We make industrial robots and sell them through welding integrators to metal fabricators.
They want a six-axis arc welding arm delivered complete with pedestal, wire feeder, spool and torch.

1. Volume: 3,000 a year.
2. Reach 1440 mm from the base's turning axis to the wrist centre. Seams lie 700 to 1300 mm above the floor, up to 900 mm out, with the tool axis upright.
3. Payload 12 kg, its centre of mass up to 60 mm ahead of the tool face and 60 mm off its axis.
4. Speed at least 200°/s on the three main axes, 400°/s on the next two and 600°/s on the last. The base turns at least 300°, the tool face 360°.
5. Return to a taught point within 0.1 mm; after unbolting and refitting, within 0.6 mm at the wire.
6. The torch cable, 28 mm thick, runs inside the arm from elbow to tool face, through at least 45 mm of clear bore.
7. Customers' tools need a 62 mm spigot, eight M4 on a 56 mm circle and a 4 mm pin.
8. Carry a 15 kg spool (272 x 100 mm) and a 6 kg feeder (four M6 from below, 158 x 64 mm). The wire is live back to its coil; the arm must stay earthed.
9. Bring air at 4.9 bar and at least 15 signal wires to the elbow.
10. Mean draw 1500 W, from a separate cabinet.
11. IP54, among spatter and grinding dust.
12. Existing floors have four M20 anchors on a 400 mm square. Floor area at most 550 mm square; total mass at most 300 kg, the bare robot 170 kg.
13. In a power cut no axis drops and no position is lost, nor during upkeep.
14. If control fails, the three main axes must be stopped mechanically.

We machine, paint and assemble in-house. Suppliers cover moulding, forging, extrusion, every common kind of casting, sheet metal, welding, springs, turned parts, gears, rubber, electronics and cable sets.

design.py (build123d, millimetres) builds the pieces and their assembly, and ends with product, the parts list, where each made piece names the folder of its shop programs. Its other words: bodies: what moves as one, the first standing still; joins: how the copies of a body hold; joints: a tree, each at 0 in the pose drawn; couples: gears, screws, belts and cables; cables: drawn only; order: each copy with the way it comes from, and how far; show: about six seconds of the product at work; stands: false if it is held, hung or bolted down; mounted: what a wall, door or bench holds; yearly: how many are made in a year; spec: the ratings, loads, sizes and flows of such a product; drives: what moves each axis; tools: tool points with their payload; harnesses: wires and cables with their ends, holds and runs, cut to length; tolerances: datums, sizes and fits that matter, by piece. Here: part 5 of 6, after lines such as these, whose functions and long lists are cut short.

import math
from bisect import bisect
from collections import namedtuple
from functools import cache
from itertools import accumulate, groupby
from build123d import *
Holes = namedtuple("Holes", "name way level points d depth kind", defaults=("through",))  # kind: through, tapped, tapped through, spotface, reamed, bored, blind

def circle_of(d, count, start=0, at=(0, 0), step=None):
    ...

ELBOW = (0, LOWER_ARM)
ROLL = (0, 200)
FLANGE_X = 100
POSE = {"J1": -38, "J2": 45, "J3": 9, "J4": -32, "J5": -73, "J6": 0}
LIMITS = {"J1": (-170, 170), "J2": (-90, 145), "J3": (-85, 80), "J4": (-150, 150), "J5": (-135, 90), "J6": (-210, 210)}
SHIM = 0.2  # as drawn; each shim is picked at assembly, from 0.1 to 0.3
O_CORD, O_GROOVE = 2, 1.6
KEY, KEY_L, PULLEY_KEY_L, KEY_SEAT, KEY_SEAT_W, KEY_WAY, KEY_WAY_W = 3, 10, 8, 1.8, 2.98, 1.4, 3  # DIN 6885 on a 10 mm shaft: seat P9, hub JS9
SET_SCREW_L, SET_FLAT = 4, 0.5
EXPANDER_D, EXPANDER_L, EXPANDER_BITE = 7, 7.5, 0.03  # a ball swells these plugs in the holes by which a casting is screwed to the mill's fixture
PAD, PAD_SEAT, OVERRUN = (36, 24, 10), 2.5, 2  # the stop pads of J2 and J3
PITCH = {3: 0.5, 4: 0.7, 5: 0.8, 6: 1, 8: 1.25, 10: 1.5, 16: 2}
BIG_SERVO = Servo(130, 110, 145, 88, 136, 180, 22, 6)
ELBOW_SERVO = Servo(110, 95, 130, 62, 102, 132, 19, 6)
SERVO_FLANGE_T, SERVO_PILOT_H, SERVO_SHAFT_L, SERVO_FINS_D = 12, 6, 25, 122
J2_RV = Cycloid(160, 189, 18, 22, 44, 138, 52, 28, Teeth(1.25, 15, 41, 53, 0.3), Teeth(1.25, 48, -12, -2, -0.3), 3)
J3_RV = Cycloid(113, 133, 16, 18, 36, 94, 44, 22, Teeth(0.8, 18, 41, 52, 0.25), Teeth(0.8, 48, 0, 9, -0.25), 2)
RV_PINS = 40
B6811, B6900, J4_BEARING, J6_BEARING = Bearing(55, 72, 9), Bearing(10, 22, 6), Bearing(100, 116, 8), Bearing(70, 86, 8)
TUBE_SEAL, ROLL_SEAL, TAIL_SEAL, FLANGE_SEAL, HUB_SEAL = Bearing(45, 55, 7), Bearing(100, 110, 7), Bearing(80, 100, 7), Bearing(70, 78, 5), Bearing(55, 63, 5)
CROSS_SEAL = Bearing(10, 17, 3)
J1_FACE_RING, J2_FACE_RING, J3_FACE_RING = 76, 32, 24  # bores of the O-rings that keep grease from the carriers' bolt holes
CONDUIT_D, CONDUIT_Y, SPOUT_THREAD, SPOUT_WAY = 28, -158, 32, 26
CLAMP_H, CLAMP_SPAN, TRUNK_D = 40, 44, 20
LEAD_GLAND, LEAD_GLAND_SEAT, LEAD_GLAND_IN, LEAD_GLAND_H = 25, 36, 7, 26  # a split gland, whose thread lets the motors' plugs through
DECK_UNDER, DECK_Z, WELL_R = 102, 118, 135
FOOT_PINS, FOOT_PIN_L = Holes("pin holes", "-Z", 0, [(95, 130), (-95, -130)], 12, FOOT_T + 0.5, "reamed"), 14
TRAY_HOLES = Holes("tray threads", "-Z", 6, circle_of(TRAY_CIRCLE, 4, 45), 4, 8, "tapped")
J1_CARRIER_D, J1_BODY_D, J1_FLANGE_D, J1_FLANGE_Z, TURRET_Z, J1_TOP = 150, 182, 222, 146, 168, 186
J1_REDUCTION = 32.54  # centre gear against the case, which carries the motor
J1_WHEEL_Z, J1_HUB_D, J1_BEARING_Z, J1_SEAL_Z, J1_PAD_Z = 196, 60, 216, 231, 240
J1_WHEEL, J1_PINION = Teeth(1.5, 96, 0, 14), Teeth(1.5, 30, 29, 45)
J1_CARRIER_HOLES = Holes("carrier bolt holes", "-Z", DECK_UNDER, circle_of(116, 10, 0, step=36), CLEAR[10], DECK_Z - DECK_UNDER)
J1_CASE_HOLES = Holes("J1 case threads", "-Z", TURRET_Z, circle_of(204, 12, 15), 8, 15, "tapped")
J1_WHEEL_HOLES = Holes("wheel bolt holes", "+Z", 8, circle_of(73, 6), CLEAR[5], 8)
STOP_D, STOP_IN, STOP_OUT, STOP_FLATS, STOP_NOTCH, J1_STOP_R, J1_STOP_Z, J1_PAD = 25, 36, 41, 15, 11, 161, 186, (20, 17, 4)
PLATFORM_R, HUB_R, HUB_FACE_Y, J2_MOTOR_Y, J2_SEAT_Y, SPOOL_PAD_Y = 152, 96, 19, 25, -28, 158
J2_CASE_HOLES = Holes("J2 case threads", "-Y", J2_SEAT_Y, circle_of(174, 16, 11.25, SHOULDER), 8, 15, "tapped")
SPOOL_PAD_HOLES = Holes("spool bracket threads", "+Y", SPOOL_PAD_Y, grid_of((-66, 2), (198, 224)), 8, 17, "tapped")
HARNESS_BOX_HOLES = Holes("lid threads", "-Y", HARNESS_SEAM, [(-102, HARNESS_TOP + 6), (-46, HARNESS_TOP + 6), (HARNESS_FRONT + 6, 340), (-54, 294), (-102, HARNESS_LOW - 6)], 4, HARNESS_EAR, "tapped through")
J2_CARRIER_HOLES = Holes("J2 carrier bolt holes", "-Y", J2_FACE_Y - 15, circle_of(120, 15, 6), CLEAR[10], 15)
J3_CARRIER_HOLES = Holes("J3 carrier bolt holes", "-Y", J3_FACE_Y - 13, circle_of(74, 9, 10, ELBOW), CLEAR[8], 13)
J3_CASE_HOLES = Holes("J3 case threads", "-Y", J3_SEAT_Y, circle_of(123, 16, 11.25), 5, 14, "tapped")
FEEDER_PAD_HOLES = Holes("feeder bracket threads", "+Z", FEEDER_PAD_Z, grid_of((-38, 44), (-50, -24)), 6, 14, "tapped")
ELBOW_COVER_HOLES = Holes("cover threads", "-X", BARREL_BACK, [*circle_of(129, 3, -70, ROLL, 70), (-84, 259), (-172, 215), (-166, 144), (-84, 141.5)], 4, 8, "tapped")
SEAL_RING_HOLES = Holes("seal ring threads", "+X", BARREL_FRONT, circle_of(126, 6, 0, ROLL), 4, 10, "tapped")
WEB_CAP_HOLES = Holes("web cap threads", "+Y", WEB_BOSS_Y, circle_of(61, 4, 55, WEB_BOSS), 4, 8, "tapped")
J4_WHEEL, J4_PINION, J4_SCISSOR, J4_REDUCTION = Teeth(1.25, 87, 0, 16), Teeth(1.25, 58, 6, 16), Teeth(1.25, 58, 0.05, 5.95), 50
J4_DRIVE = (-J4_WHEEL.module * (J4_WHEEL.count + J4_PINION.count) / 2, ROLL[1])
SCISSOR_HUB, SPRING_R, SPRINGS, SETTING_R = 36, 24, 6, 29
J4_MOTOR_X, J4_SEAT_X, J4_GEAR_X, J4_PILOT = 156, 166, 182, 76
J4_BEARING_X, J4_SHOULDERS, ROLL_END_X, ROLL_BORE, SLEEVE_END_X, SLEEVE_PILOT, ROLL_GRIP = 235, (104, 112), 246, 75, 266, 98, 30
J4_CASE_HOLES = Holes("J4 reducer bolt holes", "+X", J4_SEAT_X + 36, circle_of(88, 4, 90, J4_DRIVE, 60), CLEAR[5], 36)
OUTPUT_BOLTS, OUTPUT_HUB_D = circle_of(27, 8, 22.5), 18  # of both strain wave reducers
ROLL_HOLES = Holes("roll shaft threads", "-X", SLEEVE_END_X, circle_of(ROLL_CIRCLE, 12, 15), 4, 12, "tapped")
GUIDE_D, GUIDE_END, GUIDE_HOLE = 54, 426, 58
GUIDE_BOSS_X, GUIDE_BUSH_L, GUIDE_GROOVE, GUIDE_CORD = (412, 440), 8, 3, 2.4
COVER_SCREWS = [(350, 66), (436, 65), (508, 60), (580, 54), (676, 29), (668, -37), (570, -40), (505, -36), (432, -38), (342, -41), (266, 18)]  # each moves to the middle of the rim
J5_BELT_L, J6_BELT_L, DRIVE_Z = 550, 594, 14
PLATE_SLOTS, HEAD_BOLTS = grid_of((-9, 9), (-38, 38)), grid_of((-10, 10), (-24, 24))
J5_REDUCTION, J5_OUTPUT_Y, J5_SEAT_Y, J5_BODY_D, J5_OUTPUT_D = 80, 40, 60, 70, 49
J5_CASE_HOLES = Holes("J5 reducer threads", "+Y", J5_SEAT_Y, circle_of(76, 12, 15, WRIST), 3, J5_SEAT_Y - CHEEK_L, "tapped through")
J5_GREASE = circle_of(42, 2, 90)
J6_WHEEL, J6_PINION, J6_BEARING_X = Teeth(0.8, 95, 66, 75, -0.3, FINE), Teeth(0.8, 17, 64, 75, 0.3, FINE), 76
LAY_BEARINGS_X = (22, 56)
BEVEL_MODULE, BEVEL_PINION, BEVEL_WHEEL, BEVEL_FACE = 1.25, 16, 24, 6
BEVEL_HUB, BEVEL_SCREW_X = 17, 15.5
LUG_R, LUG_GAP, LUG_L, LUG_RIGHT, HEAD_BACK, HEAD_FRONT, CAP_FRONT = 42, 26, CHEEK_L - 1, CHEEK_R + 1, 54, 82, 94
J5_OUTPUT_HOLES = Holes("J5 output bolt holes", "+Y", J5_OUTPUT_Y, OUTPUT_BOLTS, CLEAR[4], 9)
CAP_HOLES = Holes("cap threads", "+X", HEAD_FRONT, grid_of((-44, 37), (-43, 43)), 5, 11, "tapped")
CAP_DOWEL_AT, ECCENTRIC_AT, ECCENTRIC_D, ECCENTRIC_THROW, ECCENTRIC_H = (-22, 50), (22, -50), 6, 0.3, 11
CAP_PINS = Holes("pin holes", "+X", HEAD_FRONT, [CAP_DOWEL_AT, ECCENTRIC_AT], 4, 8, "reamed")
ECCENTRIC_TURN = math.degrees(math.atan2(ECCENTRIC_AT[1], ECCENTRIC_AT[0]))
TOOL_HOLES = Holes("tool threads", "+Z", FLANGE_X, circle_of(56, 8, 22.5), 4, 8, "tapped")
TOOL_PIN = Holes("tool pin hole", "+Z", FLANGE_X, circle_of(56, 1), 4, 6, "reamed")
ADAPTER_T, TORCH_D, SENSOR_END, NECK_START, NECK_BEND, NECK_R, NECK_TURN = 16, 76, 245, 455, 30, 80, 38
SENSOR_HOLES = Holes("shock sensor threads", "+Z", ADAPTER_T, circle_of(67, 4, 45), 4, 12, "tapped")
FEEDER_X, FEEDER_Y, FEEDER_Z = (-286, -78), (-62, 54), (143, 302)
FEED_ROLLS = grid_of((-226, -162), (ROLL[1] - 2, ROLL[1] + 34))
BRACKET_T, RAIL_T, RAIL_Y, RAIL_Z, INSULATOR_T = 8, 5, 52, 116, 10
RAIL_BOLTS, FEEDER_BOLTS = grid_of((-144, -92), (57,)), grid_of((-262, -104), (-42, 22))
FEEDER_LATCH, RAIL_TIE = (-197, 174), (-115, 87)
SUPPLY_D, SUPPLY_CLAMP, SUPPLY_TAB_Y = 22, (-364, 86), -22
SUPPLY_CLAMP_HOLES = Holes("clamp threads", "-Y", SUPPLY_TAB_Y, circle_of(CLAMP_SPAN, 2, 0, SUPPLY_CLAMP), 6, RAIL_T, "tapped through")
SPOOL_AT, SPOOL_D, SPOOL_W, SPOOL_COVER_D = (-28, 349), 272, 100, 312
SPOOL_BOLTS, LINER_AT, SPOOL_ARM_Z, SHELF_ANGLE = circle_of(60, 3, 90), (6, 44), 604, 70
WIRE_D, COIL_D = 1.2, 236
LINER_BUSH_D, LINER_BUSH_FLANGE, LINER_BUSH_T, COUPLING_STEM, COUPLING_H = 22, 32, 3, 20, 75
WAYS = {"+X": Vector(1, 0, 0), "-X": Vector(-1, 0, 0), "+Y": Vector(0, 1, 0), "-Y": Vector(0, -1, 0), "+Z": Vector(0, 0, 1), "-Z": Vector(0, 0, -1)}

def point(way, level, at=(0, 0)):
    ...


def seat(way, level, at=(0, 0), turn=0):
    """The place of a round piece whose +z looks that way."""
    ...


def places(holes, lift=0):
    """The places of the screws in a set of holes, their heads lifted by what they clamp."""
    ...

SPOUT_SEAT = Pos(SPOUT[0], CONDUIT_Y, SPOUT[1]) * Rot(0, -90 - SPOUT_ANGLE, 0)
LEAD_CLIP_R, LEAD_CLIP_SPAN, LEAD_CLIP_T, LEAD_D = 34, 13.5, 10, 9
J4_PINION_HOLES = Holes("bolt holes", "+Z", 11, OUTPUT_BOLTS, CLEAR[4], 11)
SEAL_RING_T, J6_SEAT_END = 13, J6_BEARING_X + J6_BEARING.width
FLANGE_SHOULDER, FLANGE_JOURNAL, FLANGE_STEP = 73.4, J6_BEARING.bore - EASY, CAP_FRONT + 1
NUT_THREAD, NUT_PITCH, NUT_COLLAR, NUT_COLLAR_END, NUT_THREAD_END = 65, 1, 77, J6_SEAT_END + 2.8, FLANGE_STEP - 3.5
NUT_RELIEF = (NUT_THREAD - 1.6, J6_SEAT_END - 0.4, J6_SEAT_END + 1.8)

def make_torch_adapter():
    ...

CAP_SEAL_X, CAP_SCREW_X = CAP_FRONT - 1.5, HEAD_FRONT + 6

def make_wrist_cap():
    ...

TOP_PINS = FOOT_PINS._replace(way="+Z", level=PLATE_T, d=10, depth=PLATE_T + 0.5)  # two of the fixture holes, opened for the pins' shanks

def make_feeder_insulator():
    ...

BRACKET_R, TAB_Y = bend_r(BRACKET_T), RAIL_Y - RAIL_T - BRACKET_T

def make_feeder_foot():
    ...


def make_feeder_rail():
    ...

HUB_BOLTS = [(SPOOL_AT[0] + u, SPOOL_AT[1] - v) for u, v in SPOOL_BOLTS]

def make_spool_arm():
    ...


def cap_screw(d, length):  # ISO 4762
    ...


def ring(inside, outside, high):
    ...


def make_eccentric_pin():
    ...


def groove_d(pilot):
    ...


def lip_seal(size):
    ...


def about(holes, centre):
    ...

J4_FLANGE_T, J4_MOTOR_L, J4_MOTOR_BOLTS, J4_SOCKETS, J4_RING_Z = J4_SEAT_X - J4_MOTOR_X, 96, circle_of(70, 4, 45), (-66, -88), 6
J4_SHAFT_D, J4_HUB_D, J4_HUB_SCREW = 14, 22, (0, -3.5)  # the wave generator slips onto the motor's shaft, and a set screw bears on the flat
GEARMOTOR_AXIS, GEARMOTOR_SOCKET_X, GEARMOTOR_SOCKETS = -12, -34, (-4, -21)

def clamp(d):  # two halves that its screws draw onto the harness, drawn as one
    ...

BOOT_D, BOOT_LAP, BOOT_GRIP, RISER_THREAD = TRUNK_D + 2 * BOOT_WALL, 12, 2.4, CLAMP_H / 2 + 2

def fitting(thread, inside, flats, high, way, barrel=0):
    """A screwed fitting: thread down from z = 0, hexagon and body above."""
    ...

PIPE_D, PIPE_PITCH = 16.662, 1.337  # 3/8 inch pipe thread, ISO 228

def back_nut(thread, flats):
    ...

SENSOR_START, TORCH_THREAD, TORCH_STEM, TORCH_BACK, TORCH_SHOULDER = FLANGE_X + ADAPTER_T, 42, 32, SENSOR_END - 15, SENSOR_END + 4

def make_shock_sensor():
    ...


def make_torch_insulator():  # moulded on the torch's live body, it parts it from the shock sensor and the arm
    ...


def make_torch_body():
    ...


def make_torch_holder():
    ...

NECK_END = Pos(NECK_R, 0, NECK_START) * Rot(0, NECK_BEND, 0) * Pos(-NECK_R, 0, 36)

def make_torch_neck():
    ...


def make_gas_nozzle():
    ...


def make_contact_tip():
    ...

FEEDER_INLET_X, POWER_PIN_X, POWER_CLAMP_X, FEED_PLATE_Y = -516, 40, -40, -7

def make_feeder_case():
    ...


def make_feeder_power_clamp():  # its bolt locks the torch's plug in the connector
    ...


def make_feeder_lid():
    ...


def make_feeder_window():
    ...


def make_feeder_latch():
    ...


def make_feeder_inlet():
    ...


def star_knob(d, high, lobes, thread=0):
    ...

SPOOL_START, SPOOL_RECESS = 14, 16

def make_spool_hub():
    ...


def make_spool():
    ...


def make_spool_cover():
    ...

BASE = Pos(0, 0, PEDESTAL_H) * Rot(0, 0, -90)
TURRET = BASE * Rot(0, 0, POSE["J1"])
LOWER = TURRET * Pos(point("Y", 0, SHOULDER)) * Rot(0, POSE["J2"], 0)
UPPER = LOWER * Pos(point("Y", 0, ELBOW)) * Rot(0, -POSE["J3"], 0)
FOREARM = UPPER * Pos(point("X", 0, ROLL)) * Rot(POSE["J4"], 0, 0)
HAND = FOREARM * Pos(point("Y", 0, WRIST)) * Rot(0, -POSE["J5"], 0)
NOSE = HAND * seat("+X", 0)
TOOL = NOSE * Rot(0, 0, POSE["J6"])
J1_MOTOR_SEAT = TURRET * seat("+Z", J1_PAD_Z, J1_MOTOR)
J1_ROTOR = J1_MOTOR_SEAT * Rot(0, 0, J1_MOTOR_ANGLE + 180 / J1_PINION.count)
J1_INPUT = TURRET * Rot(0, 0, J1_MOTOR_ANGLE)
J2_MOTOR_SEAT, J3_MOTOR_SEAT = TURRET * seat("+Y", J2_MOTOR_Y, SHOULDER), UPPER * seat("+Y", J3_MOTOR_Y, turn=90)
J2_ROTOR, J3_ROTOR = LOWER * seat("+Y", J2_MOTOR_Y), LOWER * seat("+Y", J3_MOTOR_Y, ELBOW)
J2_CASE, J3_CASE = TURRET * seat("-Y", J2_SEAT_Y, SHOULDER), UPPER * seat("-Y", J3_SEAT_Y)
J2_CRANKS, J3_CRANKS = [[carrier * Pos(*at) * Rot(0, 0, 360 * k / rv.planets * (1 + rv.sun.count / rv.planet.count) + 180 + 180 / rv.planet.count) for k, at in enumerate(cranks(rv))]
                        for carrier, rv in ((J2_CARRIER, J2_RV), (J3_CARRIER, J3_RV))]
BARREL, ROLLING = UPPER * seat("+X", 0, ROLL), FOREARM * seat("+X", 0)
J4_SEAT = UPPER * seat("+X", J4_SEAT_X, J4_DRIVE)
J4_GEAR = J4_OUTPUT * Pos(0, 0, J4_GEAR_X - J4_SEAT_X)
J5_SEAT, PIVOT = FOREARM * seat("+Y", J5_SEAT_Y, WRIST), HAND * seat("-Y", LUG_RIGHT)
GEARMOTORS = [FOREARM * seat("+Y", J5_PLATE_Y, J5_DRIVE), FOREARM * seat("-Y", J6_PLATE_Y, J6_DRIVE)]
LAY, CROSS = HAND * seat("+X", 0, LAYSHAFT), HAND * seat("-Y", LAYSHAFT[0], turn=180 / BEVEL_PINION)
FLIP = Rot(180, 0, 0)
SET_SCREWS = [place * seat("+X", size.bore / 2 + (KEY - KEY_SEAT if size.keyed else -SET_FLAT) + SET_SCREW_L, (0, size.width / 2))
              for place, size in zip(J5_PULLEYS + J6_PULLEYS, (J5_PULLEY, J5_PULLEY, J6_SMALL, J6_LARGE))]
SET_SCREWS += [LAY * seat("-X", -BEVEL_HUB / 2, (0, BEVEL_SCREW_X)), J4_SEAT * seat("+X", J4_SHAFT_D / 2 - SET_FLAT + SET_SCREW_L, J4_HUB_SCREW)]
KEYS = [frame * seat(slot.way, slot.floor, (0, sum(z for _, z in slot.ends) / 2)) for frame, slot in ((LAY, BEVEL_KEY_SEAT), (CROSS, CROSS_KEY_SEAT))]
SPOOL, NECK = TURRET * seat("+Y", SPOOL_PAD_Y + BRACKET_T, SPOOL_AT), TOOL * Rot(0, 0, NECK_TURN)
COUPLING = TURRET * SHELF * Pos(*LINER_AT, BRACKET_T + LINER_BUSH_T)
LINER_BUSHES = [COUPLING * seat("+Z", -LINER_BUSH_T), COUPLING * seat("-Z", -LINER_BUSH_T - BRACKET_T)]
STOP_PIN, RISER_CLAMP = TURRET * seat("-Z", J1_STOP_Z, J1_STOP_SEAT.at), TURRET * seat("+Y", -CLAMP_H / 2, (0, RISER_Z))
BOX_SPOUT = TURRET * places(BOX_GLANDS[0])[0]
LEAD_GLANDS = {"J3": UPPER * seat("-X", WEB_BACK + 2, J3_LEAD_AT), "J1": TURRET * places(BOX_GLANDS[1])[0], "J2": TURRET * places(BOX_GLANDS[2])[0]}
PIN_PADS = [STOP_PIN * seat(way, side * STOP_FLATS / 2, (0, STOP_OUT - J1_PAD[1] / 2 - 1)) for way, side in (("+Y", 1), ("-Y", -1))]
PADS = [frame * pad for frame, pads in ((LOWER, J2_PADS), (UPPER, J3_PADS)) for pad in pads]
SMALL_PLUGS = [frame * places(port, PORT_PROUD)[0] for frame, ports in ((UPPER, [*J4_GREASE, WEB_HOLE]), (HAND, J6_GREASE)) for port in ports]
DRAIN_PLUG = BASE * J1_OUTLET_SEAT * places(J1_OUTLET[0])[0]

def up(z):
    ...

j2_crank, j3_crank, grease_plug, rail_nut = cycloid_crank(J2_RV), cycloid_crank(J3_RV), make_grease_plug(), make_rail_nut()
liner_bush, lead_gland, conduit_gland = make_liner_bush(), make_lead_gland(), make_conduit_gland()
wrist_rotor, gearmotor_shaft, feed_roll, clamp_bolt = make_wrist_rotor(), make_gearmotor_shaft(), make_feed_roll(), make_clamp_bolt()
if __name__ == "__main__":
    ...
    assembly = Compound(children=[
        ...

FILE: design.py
        NOSE * up(J6_SEAT_END) * ring(81, J6_BEARING.outside - 0.1, SHIM),  # Flange shim-1
        HAND * make_wrist_cap(),  # Wrist cap-1
        NOSE * up(CAP_SEAL_X) * FLIP * lip_seal(FLANGE_SEAL),  # Flange seal-1
        *[HAND * p * cap_screw(5, 16) for p in places(CAP_HOLES, CAP_SCREW_X - HEAD_FRONT)],  # Wrist cap screw
        HAND * places(CAP_PINS, -CAP_PINS.depth)[0] * ring(0, CAP_PINS.d, 16),  # Cap dowel-1
        HAND * places(CAP_PINS)[1] * Rot(0, 0, ECCENTRIC_TURN) * make_eccentric_pin(),  # Eccentric pin-1

        TOOL * places(TOOL_PIN, -TOOL_PIN.depth)[0] * ring(0, TOOL_PIN.d, 12),  # Tool pin-1
        TOOL * up(FLANGE_X) * make_torch_adapter(),  # Torch adapter-1
        *[TOOL * p * cap_screw(4, 16) for p in places(TOOL_HOLES, 9)],  # Adapter screw
        TOOL * make_shock_sensor(),  # Shock sensor-1
        *[TOOL * up(FLANGE_X) * p * cap_screw(4, 20) for p in places(SENSOR_HOLES, 9)],  # Sensor screw
        TOOL * make_torch_insulator(),  # Torch insulator-1
        TOOL * make_torch_body(),  # Torch body-1
        TOOL * up(SENSOR_END) * ring(58, 66, 332 - SENSOR_END),  # Torch sleeve-1
        TOOL * make_torch_holder(),  # Torch holder-1
        NECK * make_torch_neck(),  # Torch neck-1
        NECK * NECK_END * make_gas_nozzle(),  # Gas nozzle-1
        NECK * NECK_END * make_contact_tip(),  # Contact tip-1

        UPPER * make_feeder_foot(),  # Feeder foot-1
        *[UPPER * p * cap_screw(6, 20) for p in places(FEEDER_PAD_HOLES, BRACKET_T)],  # Feeder foot screw with thread lock
        UPPER * make_feeder_rail(),  # Feeder rail-1
        UPPER * seat("-Y", SUPPLY_TAB_Y, SUPPLY_CLAMP) * clamp(SUPPLY_D),  # Supply clamp-1
        *[UPPER * p * cap_screw(6, 50) for p in places(SUPPLY_CLAMP_HOLES, CLAMP_H)],  # Clamp screw
        *[UPPER * seat("+Y", RAIL_Y, at) * cap_screw(8, 25) for at in RAIL_BOLTS],  # Rail screw
        *[UPPER * seat("-Y", TAB_Y, at) * rail_nut for at in RAIL_BOLTS],  # Rail nut
        UPPER * up(RAIL_Z) * make_feeder_insulator(),  # Feeder insulator-1
        *[UPPER * seat("-Z", RAIL_Z - RAIL_T, at) * ring(6.4, 12, 1.6) for at in FEEDER_BOLTS],  # Feeder washer
        *[UPPER * seat("-Z", RAIL_Z - RAIL_T - 1.6, at) * cap_screw(6, 30) for at in FEEDER_BOLTS],  # Feeder screw
        UPPER * make_feeder_case(),  # Feeder case-1
        UPPER * make_feeder_power_clamp(),  # Feeder power clamp-1
        UPPER * make_feeder_lid(),  # Feeder lid-1
        UPPER * make_feeder_window(),  # Feeder window-1
        *[UPPER * seat("+Y", FEED_PLATE_Y, at) * feed_roll for at in FEED_ROLLS],  # Feed roll
        UPPER * seat("+Y", FEEDER_Y[1], FEEDER_LATCH) * make_feeder_latch(),  # Feeder latch-1
        UPPER * seat("-X", FEEDER_X[0] + 10, ROLL) * ring(3, 11, 60),  # Wire guide-1
        UPPER * make_feeder_inlet(),  # Feeder inlet-1

        TURRET * make_spool_arm(),  # Spool arm-1
        *[TURRET * p * cap_screw(8, 20) for p in places(SPOOL_PAD_HOLES, BRACKET_T)],  # Spool arm screw with thread lock
        SPOOL * make_spool_hub(),  # Spool hub-1
        *[TURRET * seat("-Y", SPOOL_PAD_Y, at) * cap_screw(6, 20) for at in HUB_BOLTS],  # Spool hub screw
        SPOOL * make_spool_cover(),  # Spool cover-1
        SPOOL * up(SPOOL_START) * make_spool(),  # Spool-1
        SPOOL * up(SPOOL_START + 5) * ring(150, COIL_D, SPOOL_W - 11),  # Wire coil-1
        SPOOL * up(SPOOL_START + SPOOL_W - SPOOL_RECESS) * star_knob(84, 22, 8, 40),  # Spool nut-1
        *[place * liner_bush for place in LINER_BUSHES],  # Liner bush
        COUPLING * fitting(16, COUPLING_STEM, 22, COUPLING_H, 4, 18),  # Liner coupling-1
        LINER_BUSHES[1] * up(LINER_BUSH_T) * back_nut(16, 22),  # Coupling nut-1
    ])


# ======== The product
def spot(frame, *p):
    return [round(v, 3) for v in (frame * Pos(*p or (0, 0, 0))).position]


def toward(frame, *d):
    return [round(v, 6) for v in (frame * Pos(Vector(*d or (0, 0, 1)).normalized())).position - frame.position]


def each(name, last, first=1):
    return [f"{name}-{k}" for k in range(first, (len(last.points) if isinstance(last, Holes) else last) + 1)]


def one(*names):
    return [name if name.rpartition("-")[2].isdigit() or name[0] == "@" else name + "-1" for name in names]


BLUE, GREEN, BLACK = "#1257c4 paint", "#17403c paint", "black paint"
MADE = {
    ("mild steel S235", GREEN): ["Floor plate", "Column", "Top plate", "Foot gusset", "Head gusset"],
    ("ductile iron", BLUE): ["Base", "Turret"],
    ("aluminium A356", BLUE): ["Lower arm", "Elbow housing", "Forearm", "Wrist body", "Wrist cap"],  # heat treated to T6 before machining
    ("aluminium A380", BLUE): ["Left cover", "Right cover", "Elbow cover", "Harness box"],
    ("aluminium 6061-T6", BLUE): ["Seal ring", "Web cap"],
    ("aluminium 6061-T6", "aluminium"): ["J5 pulley", "J6 motor pulley", "J6 wrist pulley", "Guide tube", "Layshaft spacer", "Sealing cap"],
    ("alloy steel 42CrMo4", "steel"): ["J1 pinion", "J2 pinion", "J3 pinion", "J1 wheel", "J4 pinion", "J4 scissor gear", "Roll shaft", "J6 pinion", "Tool flange", "Flange nut", "Stop pin"],
    ("steel C45", "steel"): ["Cable tube", "Seal sleeve", "Trunnion"],
    ("spring steel", "steel"): ["Scissor spring"],
    ("mild steel S235", "zinc steel"): ["Motor plate", "Coil tray", "Zero block"],
    ("mild steel S235", BLUE): ["Connector plate", "Harness bracket"],
    ("mild steel S235", BLACK): ["Feeder foot", "Feeder rail", "Spool arm"],
    ("aluminium 7075-T6", "black anodised"): ["Torch adapter"],
    ("acetal (POM)", "black plastic"): ["Feeder insulator"],
}
# Cap screws are class 12.9, tightened by torque, and their washers 300 HV. Plugs, and screws whose holes lead into a closed room, go in with thread sealant.
STANDARD = {
    "ISO4762 M16x40": ["Foot bolt"], "ISO4762 M10x35": ["J2 carrier screw"], "ISO4762 M10x30": ["J1 carrier screw"],
    "ISO4762 M8x35": ["J1 case screw", "J2 case screw"], "ISO4762 M8x30": ["J3 carrier screw"], "ISO4762 M8x25": ["Motor screw", "Rail screw"], "ISO4762 M8x20": ["Spool arm screw with thread lock"],
    "ISO4762 M6x50": ["Clamp screw", "Riser clamp screw"], "ISO4017 M6x50": ["Clamp bolt"], "ISO4762 M6x30": ["Feeder screw"], "ISO4762 M6x20": ["Feeder foot screw with thread lock", "Spool hub screw"],
    "ISO4762 M6x16": ["Harness bracket screw with thread lock"],
    "ISO4762 M5x45": ["J4 case screw"], "ISO4762 M5x40": ["Pinion screw with thread lock"], "ISO4762 M5x30": ["J3 case screw"], "ISO4762 M5x25": ["J1 pinion screw with thread lock"],
    "ISO4762 M5x16": ["J1 wheel screw with thread lock", "Wrist cap screw"], "ISO4762 M5x12": ["Connector plate screw", "Earth screw"],
    "ISO4762 M4x40": ["Roll shaft screw"], "ISO4762 M4x20": ["Sensor screw", "J4 pinion screw with thread lock"], "ISO4762 M4x6": ["Bond screw"],
    "ISO4762 M4x16": ["Zero block screw with thread lock", "Elbow clip screw with thread lock", "Seal ring screw", "J5 output screw with thread lock", "Adapter screw"],
    "ISO4762 M4x12": ["J4 motor screw", "Harness box screw"], "ISO4762 M4x10": ["Socket screw", "Web cap screw", "Elbow cover screw", "Forearm clip screw with thread lock", "Cheek cover screw", "Motor plate screw with thread lock"],
    "ISO4762 M3x12": ["Trunnion screw with thread lock"], "ISO4762 M3x10": ["J5 case screw"], "ISO7380 M3x8": ["Gearmotor screw with thread lock"], f"ISO4026 M3x{SET_SCREW_L}": ["Set screw with thread lock"],
    "ISO7380 M5x12": ["Pad screw with thread lock"], "ISO4026 M6x6": ["Port screw"], "ISO4026 M8x10": ["Stop pin screw with thread lock"], "ISO7380 M4x8": ["Tray screw with thread lock"], "ISO7040 M8": ["Rail nut"],
    "ISO7089 M16": ["Foot washer"], "ISO7089 M10": ["J2 carrier washer"], "ISO7089 M8": ["J3 carrier washer"], "ISO7089 M6": ["Feeder washer"], "ISO7089 M4": ["Motor plate washer", "J5 output washer"],
    "ISO2338 4x10": ["J5 dowel"], "ISO2338 4x12": ["Tool pin"], "ISO2338 4x16": ["Cap dowel"], "ISO2338 4x32": ["Roll dowel"], "ISO2338 6x24": ["Arm dowel"],
    "BEARING 6900": ["Bearing 6900 inner", "Bearing 6900 outer"],
    **{f"ORING {groove_d(pilot)}x{O_CORD}": [name + " O-ring"] for name, pilot in
       (("J1 case", J1_BODY_D), ("J2 case", J2_RV.body), ("J3 case", J3_RV.body), ("J4 case", J4_PILOT), ("Main motor", BIG_SERVO.pilot), ("J3 motor", ELBOW_SERVO.pilot))},
    **{f"ORING {inside}x{O_CORD}": [f"J{k} carrier O-ring"] for k, inside in enumerate((J1_FACE_RING, J2_FACE_RING, J3_FACE_RING), 1)}, f"ORING {GUIDE_D}x{GUIDE_CORD}": ["Guide O-ring"],
}


def threads(points, d, start, end, pitch=None, male=False, axis="Z"):
    return [{"male": male, "d": d, "pitch": pitch or PITCH[d], "from": [*point(axis, start, at)], "to": [*point(axis, end, at)]} for at in points]


def stem(d, length, pitch=1.5):
    return threads([(0, 0)], d, 0, -length, pitch, True)


def unit(bought, *parts):
    """The pieces of one bought unit: name, material, finish, grams and, if it has any, threads."""
    return {name: {"bought": bought, "material": material, "finish": finish, "grams": grams, **({"threads": tapped[0]} if tapped else {})} for name, material, finish, grams, *tapped in parts}


STEEL, DARK, MOTOR, RUBBER = ("steel", "steel"), ("steel", "blackened steel"), ("aluminium", BLACK), ("rubber NBR", "black rubber")
NYLON, BRASS, NICKEL, CLEAR_PC, COPPER = ("PA6", "black plastic"), ("brass", "brass"), ("brass", "nickel"), ("PC", "clear"), ("copper", "copper")
WITH = "24 V brake {} N m and battery-free multiturn absolute encoder"
WRIST_MOTOR = "AC servo motor 200 V 150 W 0.48 N m 7000 rpm with " + WITH.format(0.5) + ", on a right-angle bevel gearbox 1:1, {} hand"
BOUGHT = {
    **unit("AC servo motor 200 V 1.5 kW 7.2 N m 5000 rpm, 130 flange, with shaft oil seal, " + WITH.format(12), ("Main motor", *MOTOR, 6600), ("Main shaft seal", *RUBBER, 5),
           ("Main rotor", *STEEL, 2600, threads([(0, 0)], 5, -SERVO_SHAFT_L, 16 - SERVO_SHAFT_L))),
    **unit("AC servo motor 200 V 1 kW 3.2 N m 5000 rpm, 110 flange, with shaft oil seal, " + WITH.format(5), ("J3 motor", *MOTOR, 3600), ("J3 motor tie plate", "steel", "zinc steel", 15), ("J3 shaft seal", *RUBBER, 4),
           ("J3 rotor", *STEEL, 1300, threads([(0, 0)], 5, -SERVO_SHAFT_L, 16 - SERVO_SHAFT_L))),
    **unit("AC servo motor 200 V 200 W 0.64 N m 6000 rpm, 60 flange, with shaft oil seal, " + WITH.format(1.3), ("J4 motor", *MOTOR, 1000), ("J4 shaft seal", *RUBBER, 3), ("J4 rotor", *STEEL, 300)),
    **unit(WRIST_MOTOR.format("left"), ("J5 motor", *MOTOR, 850, threads(HEAD_BOLTS, 3, 0, -6)), ("J5 rotor", *STEEL, 140), ("J5 drive shaft", *STEEL, 20)),
    **unit(WRIST_MOTOR.format("right"), ("J6 motor", *MOTOR, 850, threads(HEAD_BOLTS, 3, 0, -6)), ("J6 rotor", *STEEL, 140), ("J6 drive shaft", *STEEL, 20)),
    **unit("hollow cycloidal reducer RV-50C with main bearings, oil seal and centre gear", ("J1 reducer case", *DARK, 5000), ("J1 oil seal", *RUBBER, 40),
           ("J1 reducer carrier", *STEEL, 9560, threads(J1_CARRIER_HOLES.points, 10, DECK_Z, DECK_Z + 18)), ("J1 centre gear", *STEEL, 680, threads(J1_WHEEL_HOLES.points, 5, J1_WHEEL_Z, J1_WHEEL_Z - 9))),
    **unit("cycloidal reducer RV-80N 129:1 with main bearings and oil seal", ("J2 reducer case", *DARK, 3200), ("J2 oil seal", *RUBBER, 30), ("J2 crank gear", *STEEL, 250),
           ("J2 reducer carrier", *STEEL, 5320, threads(J2_CARRIER_HOLES.points, 10, J2_RV.face, J2_RV.face - 20))),
    **unit("cycloidal reducer RV-25N 107.67:1 with main bearings and oil seal", ("J3 reducer case", *DARK, 1600), ("J3 oil seal", *RUBBER, 20), ("J3 crank gear", *STEEL, 110),
           ("J3 reducer carrier", *STEEL, 1960, threads(about(J3_CARRIER_HOLES, ELBOW), 8, J3_RV.face, J3_RV.face - 16))),
    **unit("strain wave reducer size 20, 50:1, flat unit with crossed roller bearing", ("J4 wave generator", *STEEL, 110, threads([J4_HUB_SCREW], 3, J4_HUB_D / 2, J4_SHAFT_D / 2 - SET_FLAT, axis="X")),
           ("J4 reducer case", *DARK, 520, threads(about(J4_CASE_HOLES, J4_DRIVE), 5, 0, -J4_FLANGE_T) + threads(J4_MOTOR_BOLTS, 4, -J4_FLANGE_T, -1)),
           ("J4 reducer output", *STEEL, 170, threads(OUTPUT_BOLTS, 4, J4_GEAR_X - J4_SEAT_X, J4_GEAR_X - J4_SEAT_X - 10))),
    **unit("strain wave reducer size 20, 80:1, flat unit with input shaft, crossed roller bearing and grease ports", ("J5 reducer case", *DARK, 380, threads(J5_GREASE, 5, 6, 2.1)),
           ("J5 wave generator", *STEEL, 120), ("J5 grease plug", *DARK, 0.5, stem(5, 4, PITCH[5])),
           ("J5 reducer output", *STEEL, 160, threads(OUTPUT_BOLTS, 4, J5_OUTPUT_Y - J5_SEAT_Y, J5_OUTPUT_Y - J5_SEAT_Y + 10))),
    **unit(f"case-hardened bevel gear set lapped as a pair to 0.02 backlash, module {BEVEL_MODULE}, {BEVEL_PINION} and {BEVEL_WHEEL} teeth, keyed, pinion on its ground shaft", ("Bevel pinion", *STEEL, 24),
           ("Bevel wheel", *STEEL, 28, threads([(0, BEVEL_SCREW_X)], 3, -BEVEL_HUB / 2, -4.8, axis="X"))),
    **unit("ball bearing 6811-2RS 55x72x9", ("Bearing 6811 inner", *STEEL, 33), ("Bearing 6811 outer", *STEEL, 50)),
    **unit("crossed roller bearing RA10008 100x116x8, preloaded", ("Roll bearing inner", *STEEL, 65), ("Roll bearing outer", *STEEL, 95)),
    **unit("crossed roller bearing RA7008 70x86x8, preloaded", ("Flange bearing inner", *STEEL, 40), ("Flange bearing outer", *STEEL, 60)),
    **{name: unit("radial shaft seal NBR {}x{}x{}".format(*size), (name, *RUBBER, grams))[name] for name, size, grams in
       (("Tube seal", TUBE_SEAL, 9), ("Roll seal", ROLL_SEAL, 20), ("Tail seal", TAIL_SEAL, 35), ("Hub seal", HUB_SEAL, 6), ("Flange seal", FLANGE_SEAL, 8), ("Cross shaft seal", CROSS_SEAL, 1))},
    **unit(f"polymer plain bush {GUIDE_D}x{GUIDE_HOLE}x{GUIDE_BUSH_L}", ("Guide bush", "PA6", "white plastic", 3)),
    # These three are picked so that the crossed roller bearings' rings are held without end play
    **unit(f"shim ring 111x116x{SHIM}", ("Roll shim", *STEEL, 1)), **unit(f"shim ring 100x104x{SHIM}", ("Sleeve shim", *STEEL, 1)),
    **unit(f"shim ring 81x86x{SHIM}", ("Flange shim", *STEEL, 1)),
    **unit(f"shim ring DIN 988 10x16x{SHIM}", ("Bevel shim", *STEEL, 0.2)),  # sets the bevel gears' mesh
    **unit(f"parallel key DIN 6885 A {KEY}x{KEY}x{KEY_L}", ("Key", *STEEL, 0.7)), **unit(f"parallel key DIN 6885 A {KEY}x{KEY}x{PULLEY_KEY_L}", ("Pulley key", *STEEL, 0.5)),
    **unit(f"toothed belt HTD {J5_BELT_L}-5M-9", ("J5 belt", "rubber CR", "black rubber", 20)),
    **unit(f"toothed belt {J6_BELT_L}-3GT-6", ("J6 belt", "rubber CR", "black rubber", 9)),
    **unit("stop pad {}x{}x{}, urethane 95 Shore A".format(*PAD), ("Stop pad", "TPU", "#d8d8d0 plastic", 10)),
    **unit("pad {}x{}x{}, urethane 95 Shore A".format(*J1_PAD), ("Pin pad", "TPU", "#d8d8d0 plastic", 1.4)),
    **unit(f"hardened locating pin {FOOT_PINS.d} g6 on {TOP_PINS.d} p6, round, with taper lead", ("Round foot pin", *STEEL, 20)),
    **unit(f"hardened locating pin {FOOT_PINS.d} g6 on {TOP_PINS.d} p6, diamond, with taper lead", ("Diamond foot pin", *STEEL, 17)),
    **unit(f"eccentric locating pin {ECCENTRIC_D} on {CAP_PINS.d}, throw {ECCENTRIC_THROW}, with hexagon socket", ("Eccentric pin", *STEEL, 3)),
    **unit(f"expander sealing plug {EXPANDER_D} mm", ("Expander plug", "steel", "zinc steel", 2)),
    **unit("taper screw plug DIN 906 M10x1", ("Drain plug", "steel", "zinc steel", 4, stem(10, 8, 1))),
    **unit(f"rubber cable boot {TUBE_SEAL.bore} to {TRUNK_D} mm", ("Harness boot", *RUBBER, 18)),
    **unit(f"split block clamp {BOOT_D} mm with stand-off and tapped cap", ("Riser clamp", "aluminium", "aluminium", 135, threads(circle_of(CLAMP_SPAN, 2), 6, RISER_THREAD, CLAMP_H))),
    **unit(f"split block clamp {SUPPLY_D} mm with rubber insert", ("Supply clamp", *NYLON, 40)),
    **unit("screw plug DIN 908 M10x1", ("Grease plug", "steel", "zinc steel", 8, stem(10, 8, 1))),
    **unit(f"split block clamp {TRUNK_D} mm", ("Harness clamp", *NYLON, 40)),
    **unit(f"split block clamp {CONDUIT_D} mm", ("Conduit clamp", "aluminium", "aluminium", 90)),
    **unit(f"hinged cable clip {LEAD_D} mm", ("Elbow clip", *NYLON, 2)),
    **unit(f"hinged stand-off cable clip {LEAD_D} mm", ("Forearm clip", *NYLON, 3)),
    **unit("split cable gland M25x1.5, IP67, with a slit insert for two leads", ("Lead gland", *NYLON, 20, stem(LEAD_GLAND, LEAD_GLAND_IN))),
    **unit("conduit gland M32x1.5, IP67", ("Conduit gland", *NYLON, 30, stem(SPOUT_THREAD, 10))),
    **unit("heavy-duty bulkhead connector, size 16B, earthed frame for 4 crimp modules: 2 of 3 x 40 A + 4 x 10 A, 1 of 12 x 10 A 250 V, 1 of 36 x 4 A",
           ("Main socket", "aluminium", "grey paint", 135), ("Main insert", "PC", "grey plastic", 150)),
    **unit("M23 panel socket, 19 pins, M20x1.5", ("User socket", *NICKEL, 45, stem(20, 9))),
    **unit("bulkhead air union G3/8 to 8 mm hose, M20x1.5", ("Air union", *NICKEL, 60, stem(20, 12) + threads([(0, 0)], PIPE_D, 18, 7, PIPE_PITCH))),
    **unit("serrated lock washer DIN 6798 A 5.3", ("Earth lock washer", "spring steel", "zinc steel", 0.3)),
    **unit("serrated lock washer DIN 6798 A 4.3", ("Bond lock washer", "spring steel", "zinc steel", 0.2)),
    **unit("back nut M20x1.5", ("Back nut", *NICKEL, 6, threads([(0, 0)], 20, 0, 4, 1.5))),
    **unit("hollow torch shock sensor, 24 V break contact", ("Shock sensor", *MOTOR, 850, threads([(0, 0)], TORCH_THREAD, SENSOR_END, SENSOR_END - 18, 1.5))),
    **unit("water-cooled through-arm MIG torch 350 A with its cable", ("Torch insulator", "GRP", "black plastic", 30, threads([(0, 0)], TORCH_THREAD, SENSOR_END, TORCH_BACK, 1.5, True)),
           ("Torch body", *BRASS, 700), ("Torch sleeve", *CLEAR_PC, 80), ("Torch holder", *NYLON, 250), ("Torch neck", "stainless steel", "stainless steel", 240), ("Gas nozzle", *COPPER, 60), ("Contact tip", *COPPER, 30)),
    **unit("four-roll robot wire feeder 24 V with wire straightener",
           ("Feeder case", *NYLON, 5100, threads(FEEDER_BOLTS, 6, RAIL_Z + INSULATOR_T, RAIL_Z + INSULATOR_T + 16) + threads(FEED_ROLLS, 8, FEED_PLATE_Y, FEED_PLATE_Y - 12, axis="Y")
            + threads([FEEDER_LATCH], 6, FEEDER_Y[1] - 3, FEEDER_Y[1] - 18, axis="Y") + threads([ROLL], 10, -418, -408, 1, axis="X") + threads([(POWER_CLAMP_X, ROLL[1])], 8, 17, 3, axis="Y")),
           ("Feeder lid", "ABS", "#d42a20 plastic", 150), ("Feeder window", *CLEAR_PC, 25), ("Feed roll", *STEEL, 150, stem(8, 10, PITCH[8])), ("Feeder latch", *NYLON, 10, stem(6, 16, PITCH[6])),
           ("Wire guide", *BRASS, 35), ("Feeder power clamp", *BRASS, 30, threads([(POWER_CLAMP_X, ROLL[1])], 8, 16.5, 6, male=True, axis="Y")),
           ("Feeder inlet", *NICKEL, 120, threads([ROLL], 10, -418, -409, 1, True, "X"))),
    **unit("spool holder with friction brake and clear cover", ("Spool cover", *CLEAR_PC, 400),
           ("Spool hub", *NYLON, 380, threads(SPOOL_BOLTS, 6, 0, SPOOL_START) + threads([(0, 0)], 40, SPOOL_START + SPOOL_W - SPOOL_RECESS - 1, SPOOL_START + SPOOL_W - SPOOL_RECESS + 12, 3, True))),
    **unit("star nut M40x3 for a spool holder", ("Spool nut", *NYLON, 70, threads([(0, 0)], 40, 0, 16, 3))),
    **unit("spool of welding wire 1.2 mm, 15 kg", ("Spool", "PS", "#1c2a2c plastic", 750), ("Wire coil", "steel", "copper", 15000)),
    **unit("wire liner quick coupling M16x1.5", ("Liner coupling", *NICKEL, 130, stem(16, COUPLING_STEM))),
    **unit(f"insulating shoulder bush for M16, {LINER_BUSH_D} mm, flange {LINER_BUSH_FLANGE}x{LINER_BUSH_T}", ("Liner bush", *NYLON, 3)),
    **unit("back nut M16x1.5", ("Coupling nut", *NICKEL, 7, threads([(0, 0)], 16, 0, 4, 1.5))),
}
PLANNED = {"Tool flange": {"threads": threads([(0, 0)], NUT_THREAD, FLANGE_STEP, NUT_RELIEF[2], NUT_PITCH, True)}, "Flange nut": {"threads": threads([(0, 0)], NUT_THREAD, J6_SEAT_END, NUT_THREAD_END, NUT_PITCH)}}
TORCH = one("Torch insulator", "Torch body", "Torch sleeve", "Torch holder", "Torch neck", "Gas nozzle", "Contact tip")
FEEDER = one("Feeder case", "Feeder power clamp", "Feeder lid", "Feeder window", *each("Feed roll", 4), "Feeder latch", "Wire guide", "Feeder inlet")
CHEEK_SCREWS = len(COVER_SCREWS)

BODIES = {
    "base": ["Base-1"],
    "turret": [*one("Turret", "J1 reducer case", "J1 oil seal", "J1 case O-ring", "Bearing 6811 outer", "Tube seal", "Stop pin", "Stop pin screw with thread lock", "Harness bracket", "Harness box", "Conduit gland-2",
                    "Harness boot", "Riser clamp", "Conduit clamp", "J2 reducer case", "J2 oil seal", "J2 case O-ring", "Spool arm", "Spool hub", "Spool cover", "Spool nut", "Liner coupling", "Coupling nut"),
               *each("J1 case screw", J1_CASE_HOLES), *each("Main motor", 2), *each("Main shaft seal", 2), *each("Main motor O-ring", 2), *each("Motor screw", 8), *each("Grease plug", 4), *each("Harness bracket screw with thread lock", 2),
               *each("Pin pad", 2), *each("Liner bush", 2), *each("Lead gland", 3, 2), *each("Harness box screw", HARNESS_BOX_HOLES),
               *each("Expander plug", 10, 7), *each("Riser clamp screw", 2), *each("Clamp screw", 2), *each("J2 case screw", J2_CASE_HOLES), *each("Spool arm screw with thread lock", 4), *each("Spool hub screw", 3)],
    "lower arm": [*one("Lower arm", "J2 reducer carrier", "J3 reducer carrier", "J2 carrier O-ring", "J3 carrier O-ring", "Conduit clamp-2", "Zero block"), *each("Zero block screw with thread lock", 2), *each("Stop pad", 2), *each("Pad screw with thread lock", 2),
                  *each("J2 carrier washer", J2_CARRIER_HOLES), *each("J3 carrier washer", J3_CARRIER_HOLES),
                  *each("Clamp screw", 4, 3), *each("Grease plug", 6, 5), *each("Arm dowel", 2), *each("J2 carrier screw", J2_CARRIER_HOLES), *each("J3 carrier screw", J3_CARRIER_HOLES)],
    "elbow": [*one("Elbow housing", "J3 reducer case", "J3 oil seal", "J3 case O-ring", "J3 motor", "J3 motor tie plate", "J3 shaft seal", "J3 motor O-ring", "Grease plug-7", "Web cap", "Lead gland", "Conduit gland", "User socket-2", "Air union-2", "Elbow clip", "Elbow clip screw with thread lock",
                   "Elbow cover", "Guide tube", "J4 reducer case", "J4 case O-ring", "J4 motor", "J4 shaft seal", "Roll bearing outer", "Roll shim", "Seal ring", "Roll seal", "Tail seal", "Feeder foot", "Feeder rail", "Feeder insulator", "Supply clamp"), *FEEDER,
              *each("Stop pad", 4, 3), *each("Pad screw with thread lock", 4, 3), *each("Port screw", 3), *each("Web cap screw", WEB_CAP_HOLES), *each("Clamp screw", 6, 5),
              *each("J3 case screw", J3_CASE_HOLES), *each("Motor screw", 12, 9), *each("Elbow cover screw", ELBOW_COVER_HOLES), *each("J4 case screw", 4), *each("J4 motor screw", 4),
              *each("Seal ring screw", SEAL_RING_HOLES), *each("Feeder foot screw with thread lock", 4), *each("Rail screw", 2), *each("Rail nut", 2), *each("Feeder washer", 4), *each("Feeder screw", 4)],
    "forearm": [*one("Forearm", "Roll shaft", "Roll bearing inner", "Sleeve shim", "Seal sleeve", "Roll dowel", "Guide bush", "Guide O-ring", "Forearm clip", "Forearm clip screw with thread lock", "Left cover", "Right cover", "J5 motor", "J6 motor", "J5 belt", "J6 belt", "J5 reducer case", "Bearing 6811 outer-2"),
                *each("J5 grease plug", 2), *each("Roll shaft screw", ROLL_HOLES), *each("Cheek cover screw", 2 * CHEEK_SCREWS), *each("Motor plate", 2), *each("Gearmotor screw with thread lock", 8), *each("Motor plate screw with thread lock", 8),
                *each("Motor plate washer", 8), *each("J5 case screw", J5_CASE_HOLES)],

    "wrist": [*one("Wrist body", "J5 reducer output", "J5 dowel", "Trunnion", "Bearing 6811 inner-2", "Cross shaft seal", "Sealing cap", "Layshaft spacer", "Hub seal", "Flange bearing outer", "Flange shim", "Wrist cap", "Flange seal"),
              *each("J5 output screw with thread lock", J5_OUTPUT_HOLES), *each("J5 output washer", J5_OUTPUT_HOLES), *each("Trunnion screw with thread lock", 4), *each("Bearing 6900 outer", 4),
              *each("Port screw", 5, 4), *one("Cap dowel", "Eccentric pin"), *each("Wrist cap screw", CAP_HOLES)],
    "tool": [*one("Tool flange", "Flange bearing inner", "Flange nut", "Tool pin", "Torch adapter", "Shock sensor"), *TORCH, *each("Adapter screw", TOOL_HOLES), *each("Sensor screw", 4)],
    "J1 centre gear": [*one("J1 centre gear", "J1 wheel", "Bearing 6811 inner"), *each("J1 wheel screw with thread lock", J1_WHEEL_HOLES)],
    "J1 rotor": one("Main rotor", "J1 pinion", "J1 pinion screw with thread lock"),
    **{f"J2 crank {k}": [f"J2 crank gear-{k}"] for k in (1, 2, 3)},
    "J2 rotor": one("Main rotor-2", "J2 pinion", "Pinion screw with thread lock"),
    **{f"J3 crank {k}": [f"J3 crank gear-{k}"] for k in (1, 2)},
    "J3 rotor": one("J3 rotor", "J3 pinion", "Pinion screw with thread lock-2"),
    "J4 pinion": [*one("J4 pinion", "J4 scissor gear", "J4 reducer output"), *each("Scissor spring", SPRINGS), *each("J4 pinion screw with thread lock", J4_PINION_HOLES)],
    "J4 rotor": one("J4 rotor", "J4 wave generator", "Set screw with thread lock-6"),
    "J5 input": one("J5 wave generator", "J5 pulley-2", "Set screw with thread lock-2"),
    "J5 drive shaft": one("J5 drive shaft", "J5 pulley", "Set screw with thread lock"),
    "J5 rotor": one("J5 rotor"),
    "J6 layshaft": [*one("J6 pinion", "Bevel wheel", "Key", "Bevel shim", "Set screw with thread lock-5"), *each("Bearing 6900 inner", 4, 3)],
    "J6 cross shaft": [*one("Bevel pinion", "J6 wrist pulley", "Pulley key", "Bevel shim-2", "Set screw with thread lock-4"), *each("Bearing 6900 inner", 2)],
    "J6 drive shaft": one("J6 drive shaft", "J6 motor pulley", "Set screw with thread lock-3"),
    "J6 rotor": one("J6 rotor"),
    "spool": one("Spool", "Wire coil"),
}


def hinge(name, on, place, moves=None):
    limits = {"range": [end - POSE[name] for end in LIMITS[name]]} if name in LIMITS else {}
    return {"name": name, "type": "hinge", "on": on, "moves": moves or name, "at": spot(place), "axis": toward(place), **limits}


JOINTS = [
    hinge("J1", "base", BASE * up(J1_FLANGE_Z), "turret"), hinge("J2", "turret", LOWER * seat("+Y", J2_SEAT_Y - J2_RV.flange_t), "lower arm"), hinge("J3", "lower arm", J3_CASE * up(J3_RV.flange_t), "elbow"),
    hinge("J4", "elbow", BARREL * up(J4_BEARING_X), "forearm"), hinge("J5", "forearm", HAND * seat("-Y", 0), "wrist"), hinge("J6", "wrist", NOSE * up(J6_SEAT_END), "tool"),
    hinge("J1 centre gear", "turret", J1_INPUT * up(J1_WHEEL_Z)), hinge("J1 rotor", "turret", J1_ROTOR),
    *[hinge(f"J2 crank {k}", "lower arm", place) for k, place in enumerate(J2_CRANKS, 1)], hinge("J2 rotor", "turret", J2_ROTOR * FLIP),
    *[hinge(f"J3 crank {k}", "lower arm", place) for k, place in enumerate(J3_CRANKS, 1)], hinge("J3 rotor", "elbow", J3_ROTOR * FLIP),
    hinge("J4 pinion", "elbow", J4_GEAR), hinge("J4 rotor", "elbow", J4_SEAT),
    hinge("J5 input", "forearm", J5_SEAT), hinge("J5 drive shaft", "forearm", GEARMOTORS[0]), hinge("J5 rotor", "forearm", GEARMOTORS[0] * seat("+X", -55, (0, GEARMOTOR_AXIS))),
    hinge("J6 layshaft", "wrist", LAY * up(LAY_BEARINGS_X[1])), hinge("J6 cross shaft", "wrist", PIVOT),
    hinge("J6 drive shaft", "forearm", GEARMOTORS[1]), hinge("J6 rotor", "forearm", GEARMOTORS[1] * seat("+X", -55, (0, GEARMOTOR_AXIS))),
    {**hinge("spool", "turret", SPOOL * up(SPOOL_START)), "holds_by": one("Spool nut", "Spool")},  # hub and nut turn with the spool against a brake inside the holder
]


def couple(follows, drive, ratio, follower, driver, **how):
    return {"follows": follows, "drive": drive, **({"ratio": ratio} if ratio else {}), "between": one(follower, driver), **how}


COUPLES = [
    couple("J1 centre gear", "J1", -J1_REDUCTION, "J1 centre gear", "J1 reducer carrier", unit=True),
    couple("J1 rotor", "J1 centre gear", -J1_WHEEL.count / J1_PINION.count, "J1 pinion", "J1 wheel"),
    *[couple(f"J2 crank {k}", "J2", RV_PINS, f"J2 crank gear-{k}", "J2 reducer carrier", unit=True) for k in (1, 2, 3)],
    couple("J2 rotor", "J2 crank 1", -J2_RV.planet.count / J2_RV.sun.count - 1 / RV_PINS, "J2 pinion", "J2 crank gear", planet=True),
    *[couple(f"J3 crank {k}", "J3", RV_PINS, f"J3 crank gear-{k}", "J3 reducer case", unit=True) for k in (1, 2)],
    couple("J3 rotor", "J3 crank 1", -J3_RV.planet.count / J3_RV.sun.count - 1 / RV_PINS, "J3 pinion", "J3 crank gear", planet=True),
    couple("J4 pinion", "J4", -J4_WHEEL.count / J4_PINION.count, "J4 pinion", "Roll shaft"),
    couple("J4 rotor", "J4 pinion", -J4_REDUCTION, "J4 wave generator", "J4 reducer output", unit=True),
    couple("J5 input", "J5", J5_REDUCTION, "J5 wave generator", "J5 reducer output", unit=True),
    couple("J5 drive shaft", "J5 input", None, "J5 pulley", "J5 pulley-2", belt="J5 belt-1"),
    couple("J5 rotor", "J5 drive shaft", 1, "J5 rotor", "J5 drive shaft", unit=True),
    couple("J6 layshaft", "J6", -J6_WHEEL.count / J6_PINION.count, "J6 pinion", "Tool flange"),
    couple("J6 cross shaft", "J6 layshaft", -BEVEL_WHEEL / BEVEL_PINION, "Bevel pinion", "Bevel wheel"),
    couple("J6 drive shaft", "J6 cross shaft", None, "J6 motor pulley", "J6 wrist pulley", belt="J6 belt-1"),
    couple("J6 rotor", "J6 drive shaft", 1, "J6 rotor", "J6 drive shaft", unit=True),
]

JOINS = [
    *[[*one("Column", plate_), "weld"] for plate_ in ("Floor plate", "Top plate")],  # MAG fillet welds
    *[[gusset_, other, "weld"] for name, plate_ in (("Foot gusset", "Floor plate"), ("Head gusset", "Top plate")) for gusset_ in each(name, 4) for other in one("Column", plate_)],
    *[[*one(a, b), "press"] for a, b in [
        ("Cable tube", "Base"), ("Bearing 6811 inner", "J1 centre gear"), ("Tube seal", "Turret"), ("Tail seal", "Elbow housing"),
        ("Roll seal", "Seal ring"), ("Bearing 6811 inner-2", "Trunnion"), ("Sealing cap", "Wrist body"), ("Hub seal", "Wrist body"), ("Flange seal", "Wrist cap"), ("Cross shaft seal", "Trunnion"),
        ("Roll dowel", "Seal sleeve"), ("J5 dowel", "Wrist body"), ("Cap dowel", "Wrist body"), ("Round foot pin", "Top plate"), ("Diamond foot pin", "Top plate"),
        *[(plug, "Base") for plug in each("Expander plug", 6)], *[(plug, "Turret") for plug in each("Expander plug", 10, 7)],
        ("Tool pin", "Tool flange"), ("Arm dowel", "Lower arm"), ("Arm dowel-2", "Lower arm"), ("Key", "J6 pinion"), ("Pulley key", "Bevel pinion"),
        ("Wire guide", "Feeder case"),
        *[(ring_, seat_) for first, shaft_, housing in ((1, "Bevel pinion", "Trunnion"), (3, "J6 pinion", "Wrist body"))
          for side, seat_ in (("inner", shaft_), ("outer", housing)) for ring_ in each(f"Bearing 6900 {side}", first + 1, first)]]],
    *[[*one(a, b), "glue"] for a, b in (("Guide tube", "Elbow cover"), ("Guide bush", "Forearm"), ("Layshaft spacer", "Wrist body"), ("Eccentric pin", "Wrist body"),
                                        ("Feeder window", "Feeder lid"), ("Pin pad", "Stop pin"), ("Pin pad-2", "Stop pin"))],
]


def put(copies, frame=None, way="+Z", travel=60):
    names = one(*([copies] if isinstance(copies, str) else copies))
    return {"put": names, **({"from": toward(frame, *WAYS[way]), "travel": travel} if frame is not None else {})}


def group(name, steps, *way):
    """Built on the bench, then fitted."""
    return [{"group": name, "steps": steps}, put("@" + name, *way)]


def bearing(size, k=1):
    return [f"Bearing {size} inner-{k}", f"Bearing {size} outer-{k}"]


def pad_steps(*numbers):
    return [put(f"{name}-{k}", PADS[k - 1], "+Z", 25) for k in numbers for name in ("Stop pad", "Pad screw with thread lock")]


def motor_steps(name, parts, o_ring_, pinion, screw, place, first):
    return [*group(name, [put(parts), put(o_ring_, place, "-Z"), put(pinion, place, "-Z"), put(screw, place, "-Z")], place, "+Z", 120), put(each("Motor screw", first + 3, first), place, "+Z", 200)]


ORDER = [
    put("Base"), put(each("Expander plug", 6), BASE), put("Drain plug", DRAIN_PLUG), put("J1 carrier O-ring", BASE),
    *group("swivel", [
        put("Turret"), put(each("Expander plug", 10, 7), TURRET),
        # The reducer's centre gear comes loose: it stands on the press table to take its bearing, and then goes into the carrier
        *group("J1 reducer", [put(["J1 reducer case", "J1 reducer carrier", "J1 oil seal"]), put("J1 case O-ring", TURRET),
                              *group("centre gear", [put("J1 centre gear"), put("J1 wheel", TURRET), put(each("J1 wheel screw with thread lock", J1_WHEEL_HOLES), TURRET),
                                                     put(bearing(6811), TURRET)], TURRET)], TURRET, "-Z", 90),
        put(each("J1 case screw", J1_CASE_HOLES), TURRET, "-Z")], BASE, "+Z", 80),
    *group("stop pin", [put("Stop pin"), put("Pin pad", PIN_PADS[0], "+Z", 20), put("Pin pad-2", PIN_PADS[1], "+Z", 20)], STOP_PIN, "+Z", 45), put("Stop pin screw with thread lock", TURRET, "+X"),
    put(each("J1 carrier screw", J1_CARRIER_HOLES), BASE, "-Z", 140), put("Cable tube", BASE, "-Z", 350), put("Tube seal", TURRET, "+Z", 115), put("Harness boot", TURRET),
    *motor_steps("J1 motor", ["Main motor", "Main shaft seal", "Main rotor"], "Main motor O-ring", "J1 pinion", "J1 pinion screw with thread lock", J1_MOTOR_SEAT, 1),
    put(each("Grease plug", 2), TURRET), put("Harness bracket", TURRET, "-Y"), put(each("Harness bracket screw with thread lock", 2), TURRET),

    *group("J2 reducer", [put(["J2 reducer case", "J2 reducer carrier", "J2 oil seal", *each("J2 crank gear", 3)]), put("J2 case O-ring", J2_CASE, "-Z")], J2_CASE, "+Z", 120),
    put(each("J2 case screw", J2_CASE_HOLES), J2_CASE),
    *group("lower arm", [put("Lower arm"), put([*each("Arm dowel", 2), "J2 carrier O-ring", "J3 carrier O-ring"], LOWER, "+Y"), *pad_steps(1, 2),
                         put("Zero block", LOWER, "+Y"), put(each("Zero block screw with thread lock", 2), LOWER, "+Y")], J2_CASE, "+Z", 120),
    put(each("J2 carrier washer", J2_CARRIER_HOLES), J2_CASE), put([*each("J2 carrier screw", J2_CARRIER_HOLES), *each("Grease plug", 6, 5)], J2_CASE, "+Z", 80),
    *motor_steps("J2 motor", ["Main motor-2", "Main shaft seal-2", "Main rotor-2"], "Main motor O-ring-2", "J2 pinion", "Pinion screw with thread lock", J2_MOTOR_SEAT, 5), put(each("Grease plug", 4, 3), J2_MOTOR_SEAT),

    *group("elbow", [
        put("Elbow housing"), put("Web cap", UPPER, "+Y"), put([*each("Web cap screw", WEB_CAP_HOLES), *each("Port screw", 3, 2)], UPPER, "+Y"),
        put("Grease plug-7", UPPER, "-X"), put(["User socket-2", "Air union-2"], UPPER, "+X"),
        *pad_steps(3, 4),
        *group("J3 reducer", [put(["J3 reducer case", "J3 reducer carrier", "J3 oil seal", *each("J3 crank gear", 2)]), put("J3 case O-ring", J3_CASE, "-Z")], J3_CASE, "+Z", 80),
        put(each("J3 case screw", J3_CASE_HOLES), J3_CASE)], UPPER, "+Y", 60),
    put(each("J3 carrier washer", J3_CARRIER_HOLES), J3_CASE), put(each("J3 carrier screw", J3_CARRIER_HOLES), J3_CASE, "+Z", 70),
    *motor_steps("J3 motor", ["J3 motor", "J3 motor tie plate", "J3 shaft seal", "J3 rotor"], "J3 motor O-ring", "J3 pinion", "Pinion screw with thread lock-2", J3_MOTOR_SEAT, 9),

    *group("roll shaft", [put("Roll shaft"), put(["Roll bearing inner", "Roll bearing outer"], BARREL), put("Sleeve shim", BARREL), put("Seal sleeve", BARREL), put("Roll dowel", BARREL)], BARREL, "+Z", 90),
    put("Roll shim", BARREL), *group("seal ring", [put("Seal ring"), put("Roll seal", BARREL, "-Z")], BARREL), put(each("Seal ring screw", SEAL_RING_HOLES), BARREL),
    *group("forearm", [
        put("Forearm"), put("Guide O-ring", FOREARM, "-X", 190), put("Guide bush", FOREARM, "-X", 190), put("Forearm clip", FOREARM, "+Y", 100), put("Forearm clip screw with thread lock", FOREARM, "+Y"),
        *group("wrist", [put("Wrist body"), put("J5 dowel", HAND, "+Y"), put("Port screw-4", SMALL_PLUGS[3]), put("Port screw-5", SMALL_PLUGS[4])], HAND, "+X", 130),
        put(["J5 reducer case", "J5 reducer output", "J5 wave generator", *each("J5 grease plug", 2)], J5_SEAT), put(each("J5 case screw", J5_CASE_HOLES), J5_SEAT),
        *[put(each(name, J5_OUTPUT_HOLES), PIVOT, "+Z", 130) for name in ("J5 output washer", "J5 output screw with thread lock")],
        put("Sealing cap", PIVOT),
        *group("layshaft", [put("J6 pinion"), put(bearing(6900, 4), LAY, "-Z"), put("Layshaft spacer", LAY, "-Z"), put(bearing(6900, 3), LAY, "-Z"), put("Bevel shim", LAY, "-Z"), put("Key", KEYS[0])], LAY, "+Z", 90),
        {"put": one("Bevel wheel"), "path": [[14.5 * v for v in toward(HAND, -1, 0, 0)], [60 * v for v in toward(PIVOT)]]}, put("Set screw with thread lock-5", SET_SCREWS[4]),
        *group("trunnion", [put("Trunnion"), put(bearing(6811, 2), PIVOT, "-Z"), put(bearing(6900), PIVOT, "-Z"), put(bearing(6900, 2), PIVOT, "-Z"),
                            put("Bevel shim-2", PIVOT, "-Z"), put("Bevel pinion", PIVOT, "-Z"), put("Cross shaft seal", PIVOT), put("Pulley key", KEYS[1])], PIVOT),
        put(each("Trunnion screw with thread lock", 4), PIVOT), put("Hub seal", NOSE),
        *group("flange", [put("Tool flange"), put(["Flange bearing inner", "Flange bearing outer"], NOSE), put("Flange nut", NOSE), put("Tool pin", NOSE)], NOSE),
        put(["Flange shim", "Cap dowel"], NOSE), *group("wrist cap", [put("Wrist cap"), put("Flange seal", NOSE, "-Z")], NOSE), put("Eccentric pin", NOSE), put(each("Wrist cap screw", CAP_HOLES), NOSE),
        *[step for k, (name, place) in enumerate(zip(("J5", "J6"), GEARMOTORS)) for step in (
            *group(name + " drive", [put([name + " motor", name + " rotor", name + " drive shaft"]), put(f"Motor plate-{k + 1}", place), put(each("Gearmotor screw with thread lock", 4 * k + 4, 4 * k + 1), place)], place),
            put(each("Motor plate washer", 4 * k + 4, 4 * k + 1), place), put(each("Motor plate screw with thread lock", 4 * k + 4, 4 * k + 1), place))],
        put("J5 pulley", J5_SEAT), put("Set screw with thread lock", SET_SCREWS[0], "+Z", 20), put("J5 pulley-2", J5_SEAT), put("Set screw with thread lock-2", SET_SCREWS[1], "+Z", 20), put("J5 belt", J5_SEAT),
        put("J6 motor pulley", PIVOT), put("Set screw with thread lock-3", SET_SCREWS[2], "+Z", 20), put("J6 wrist pulley", PIVOT), put("Set screw with thread lock-4", SET_SCREWS[3], "+Z", 40), put("J6 belt", PIVOT)], BARREL),
    put(each("Roll shaft screw", ROLL_HOLES), BARREL, "-Z", 200), put("Tail seal", BARREL, "-Z", 90),
    *group("J4 drive", [put(["J4 reducer case", "J4 reducer output"]),
                        *group("J4 input", [put(["J4 motor", "J4 shaft seal", "J4 rotor"]), put("J4 wave generator", J4_SEAT), put("Set screw with thread lock-6", SET_SCREWS[5], "+Z", 40)], J4_SEAT, "-Z"),
                        put(each("J4 motor screw", 4), J4_SEAT, "-Z", 110),
                        put("J4 case O-ring", J4_SEAT), *group("split pinion", [put("J4 pinion"), put(each("Scissor spring", SPRINGS), J4_SEAT, "-Z"), put("J4 scissor gear", J4_SEAT, "-Z")], J4_SEAT),
                        put(each("J4 pinion screw with thread lock", J4_PINION_HOLES), J4_SEAT)], J4_SEAT, "-Z", 110),
    put([*each("J4 case screw", 4), "Port screw"], J4_SEAT),

    put("Elbow clip", UPPER, "-X"), put("Elbow clip screw with thread lock", UPPER, "-X"),
    # The arm's harness comes finished and tested, with its box and conduit glands on it: its lower end goes down the cable tube, its upper end into the elbow's spout
    put("Riser clamp", TURRET, "-X"), put("Harness box", TURRET), put(each("Harness box screw", HARNESS_BOX_HOLES), TURRET, "-Y", 25), put("Conduit gland", UPPER * SPOUT_SEAT), put("Conduit gland-2", BOX_SPOUT),
    *[put(f"Lead gland-{k}", place, "+Z", 20) for k, place in enumerate(LEAD_GLANDS.values(), 1)],
    put(["Harness clamp", *each("Earth lock washer", 2)], BASE, "-Z", 70), put([*each("Earth screw", 2), *each("Clamp bolt", 2)], BASE, "-Z", 75),
    put("Coil tray", BASE, "-Z"), put(each("Tray screw with thread lock", TRAY_HOLES), BASE, "-Z"),
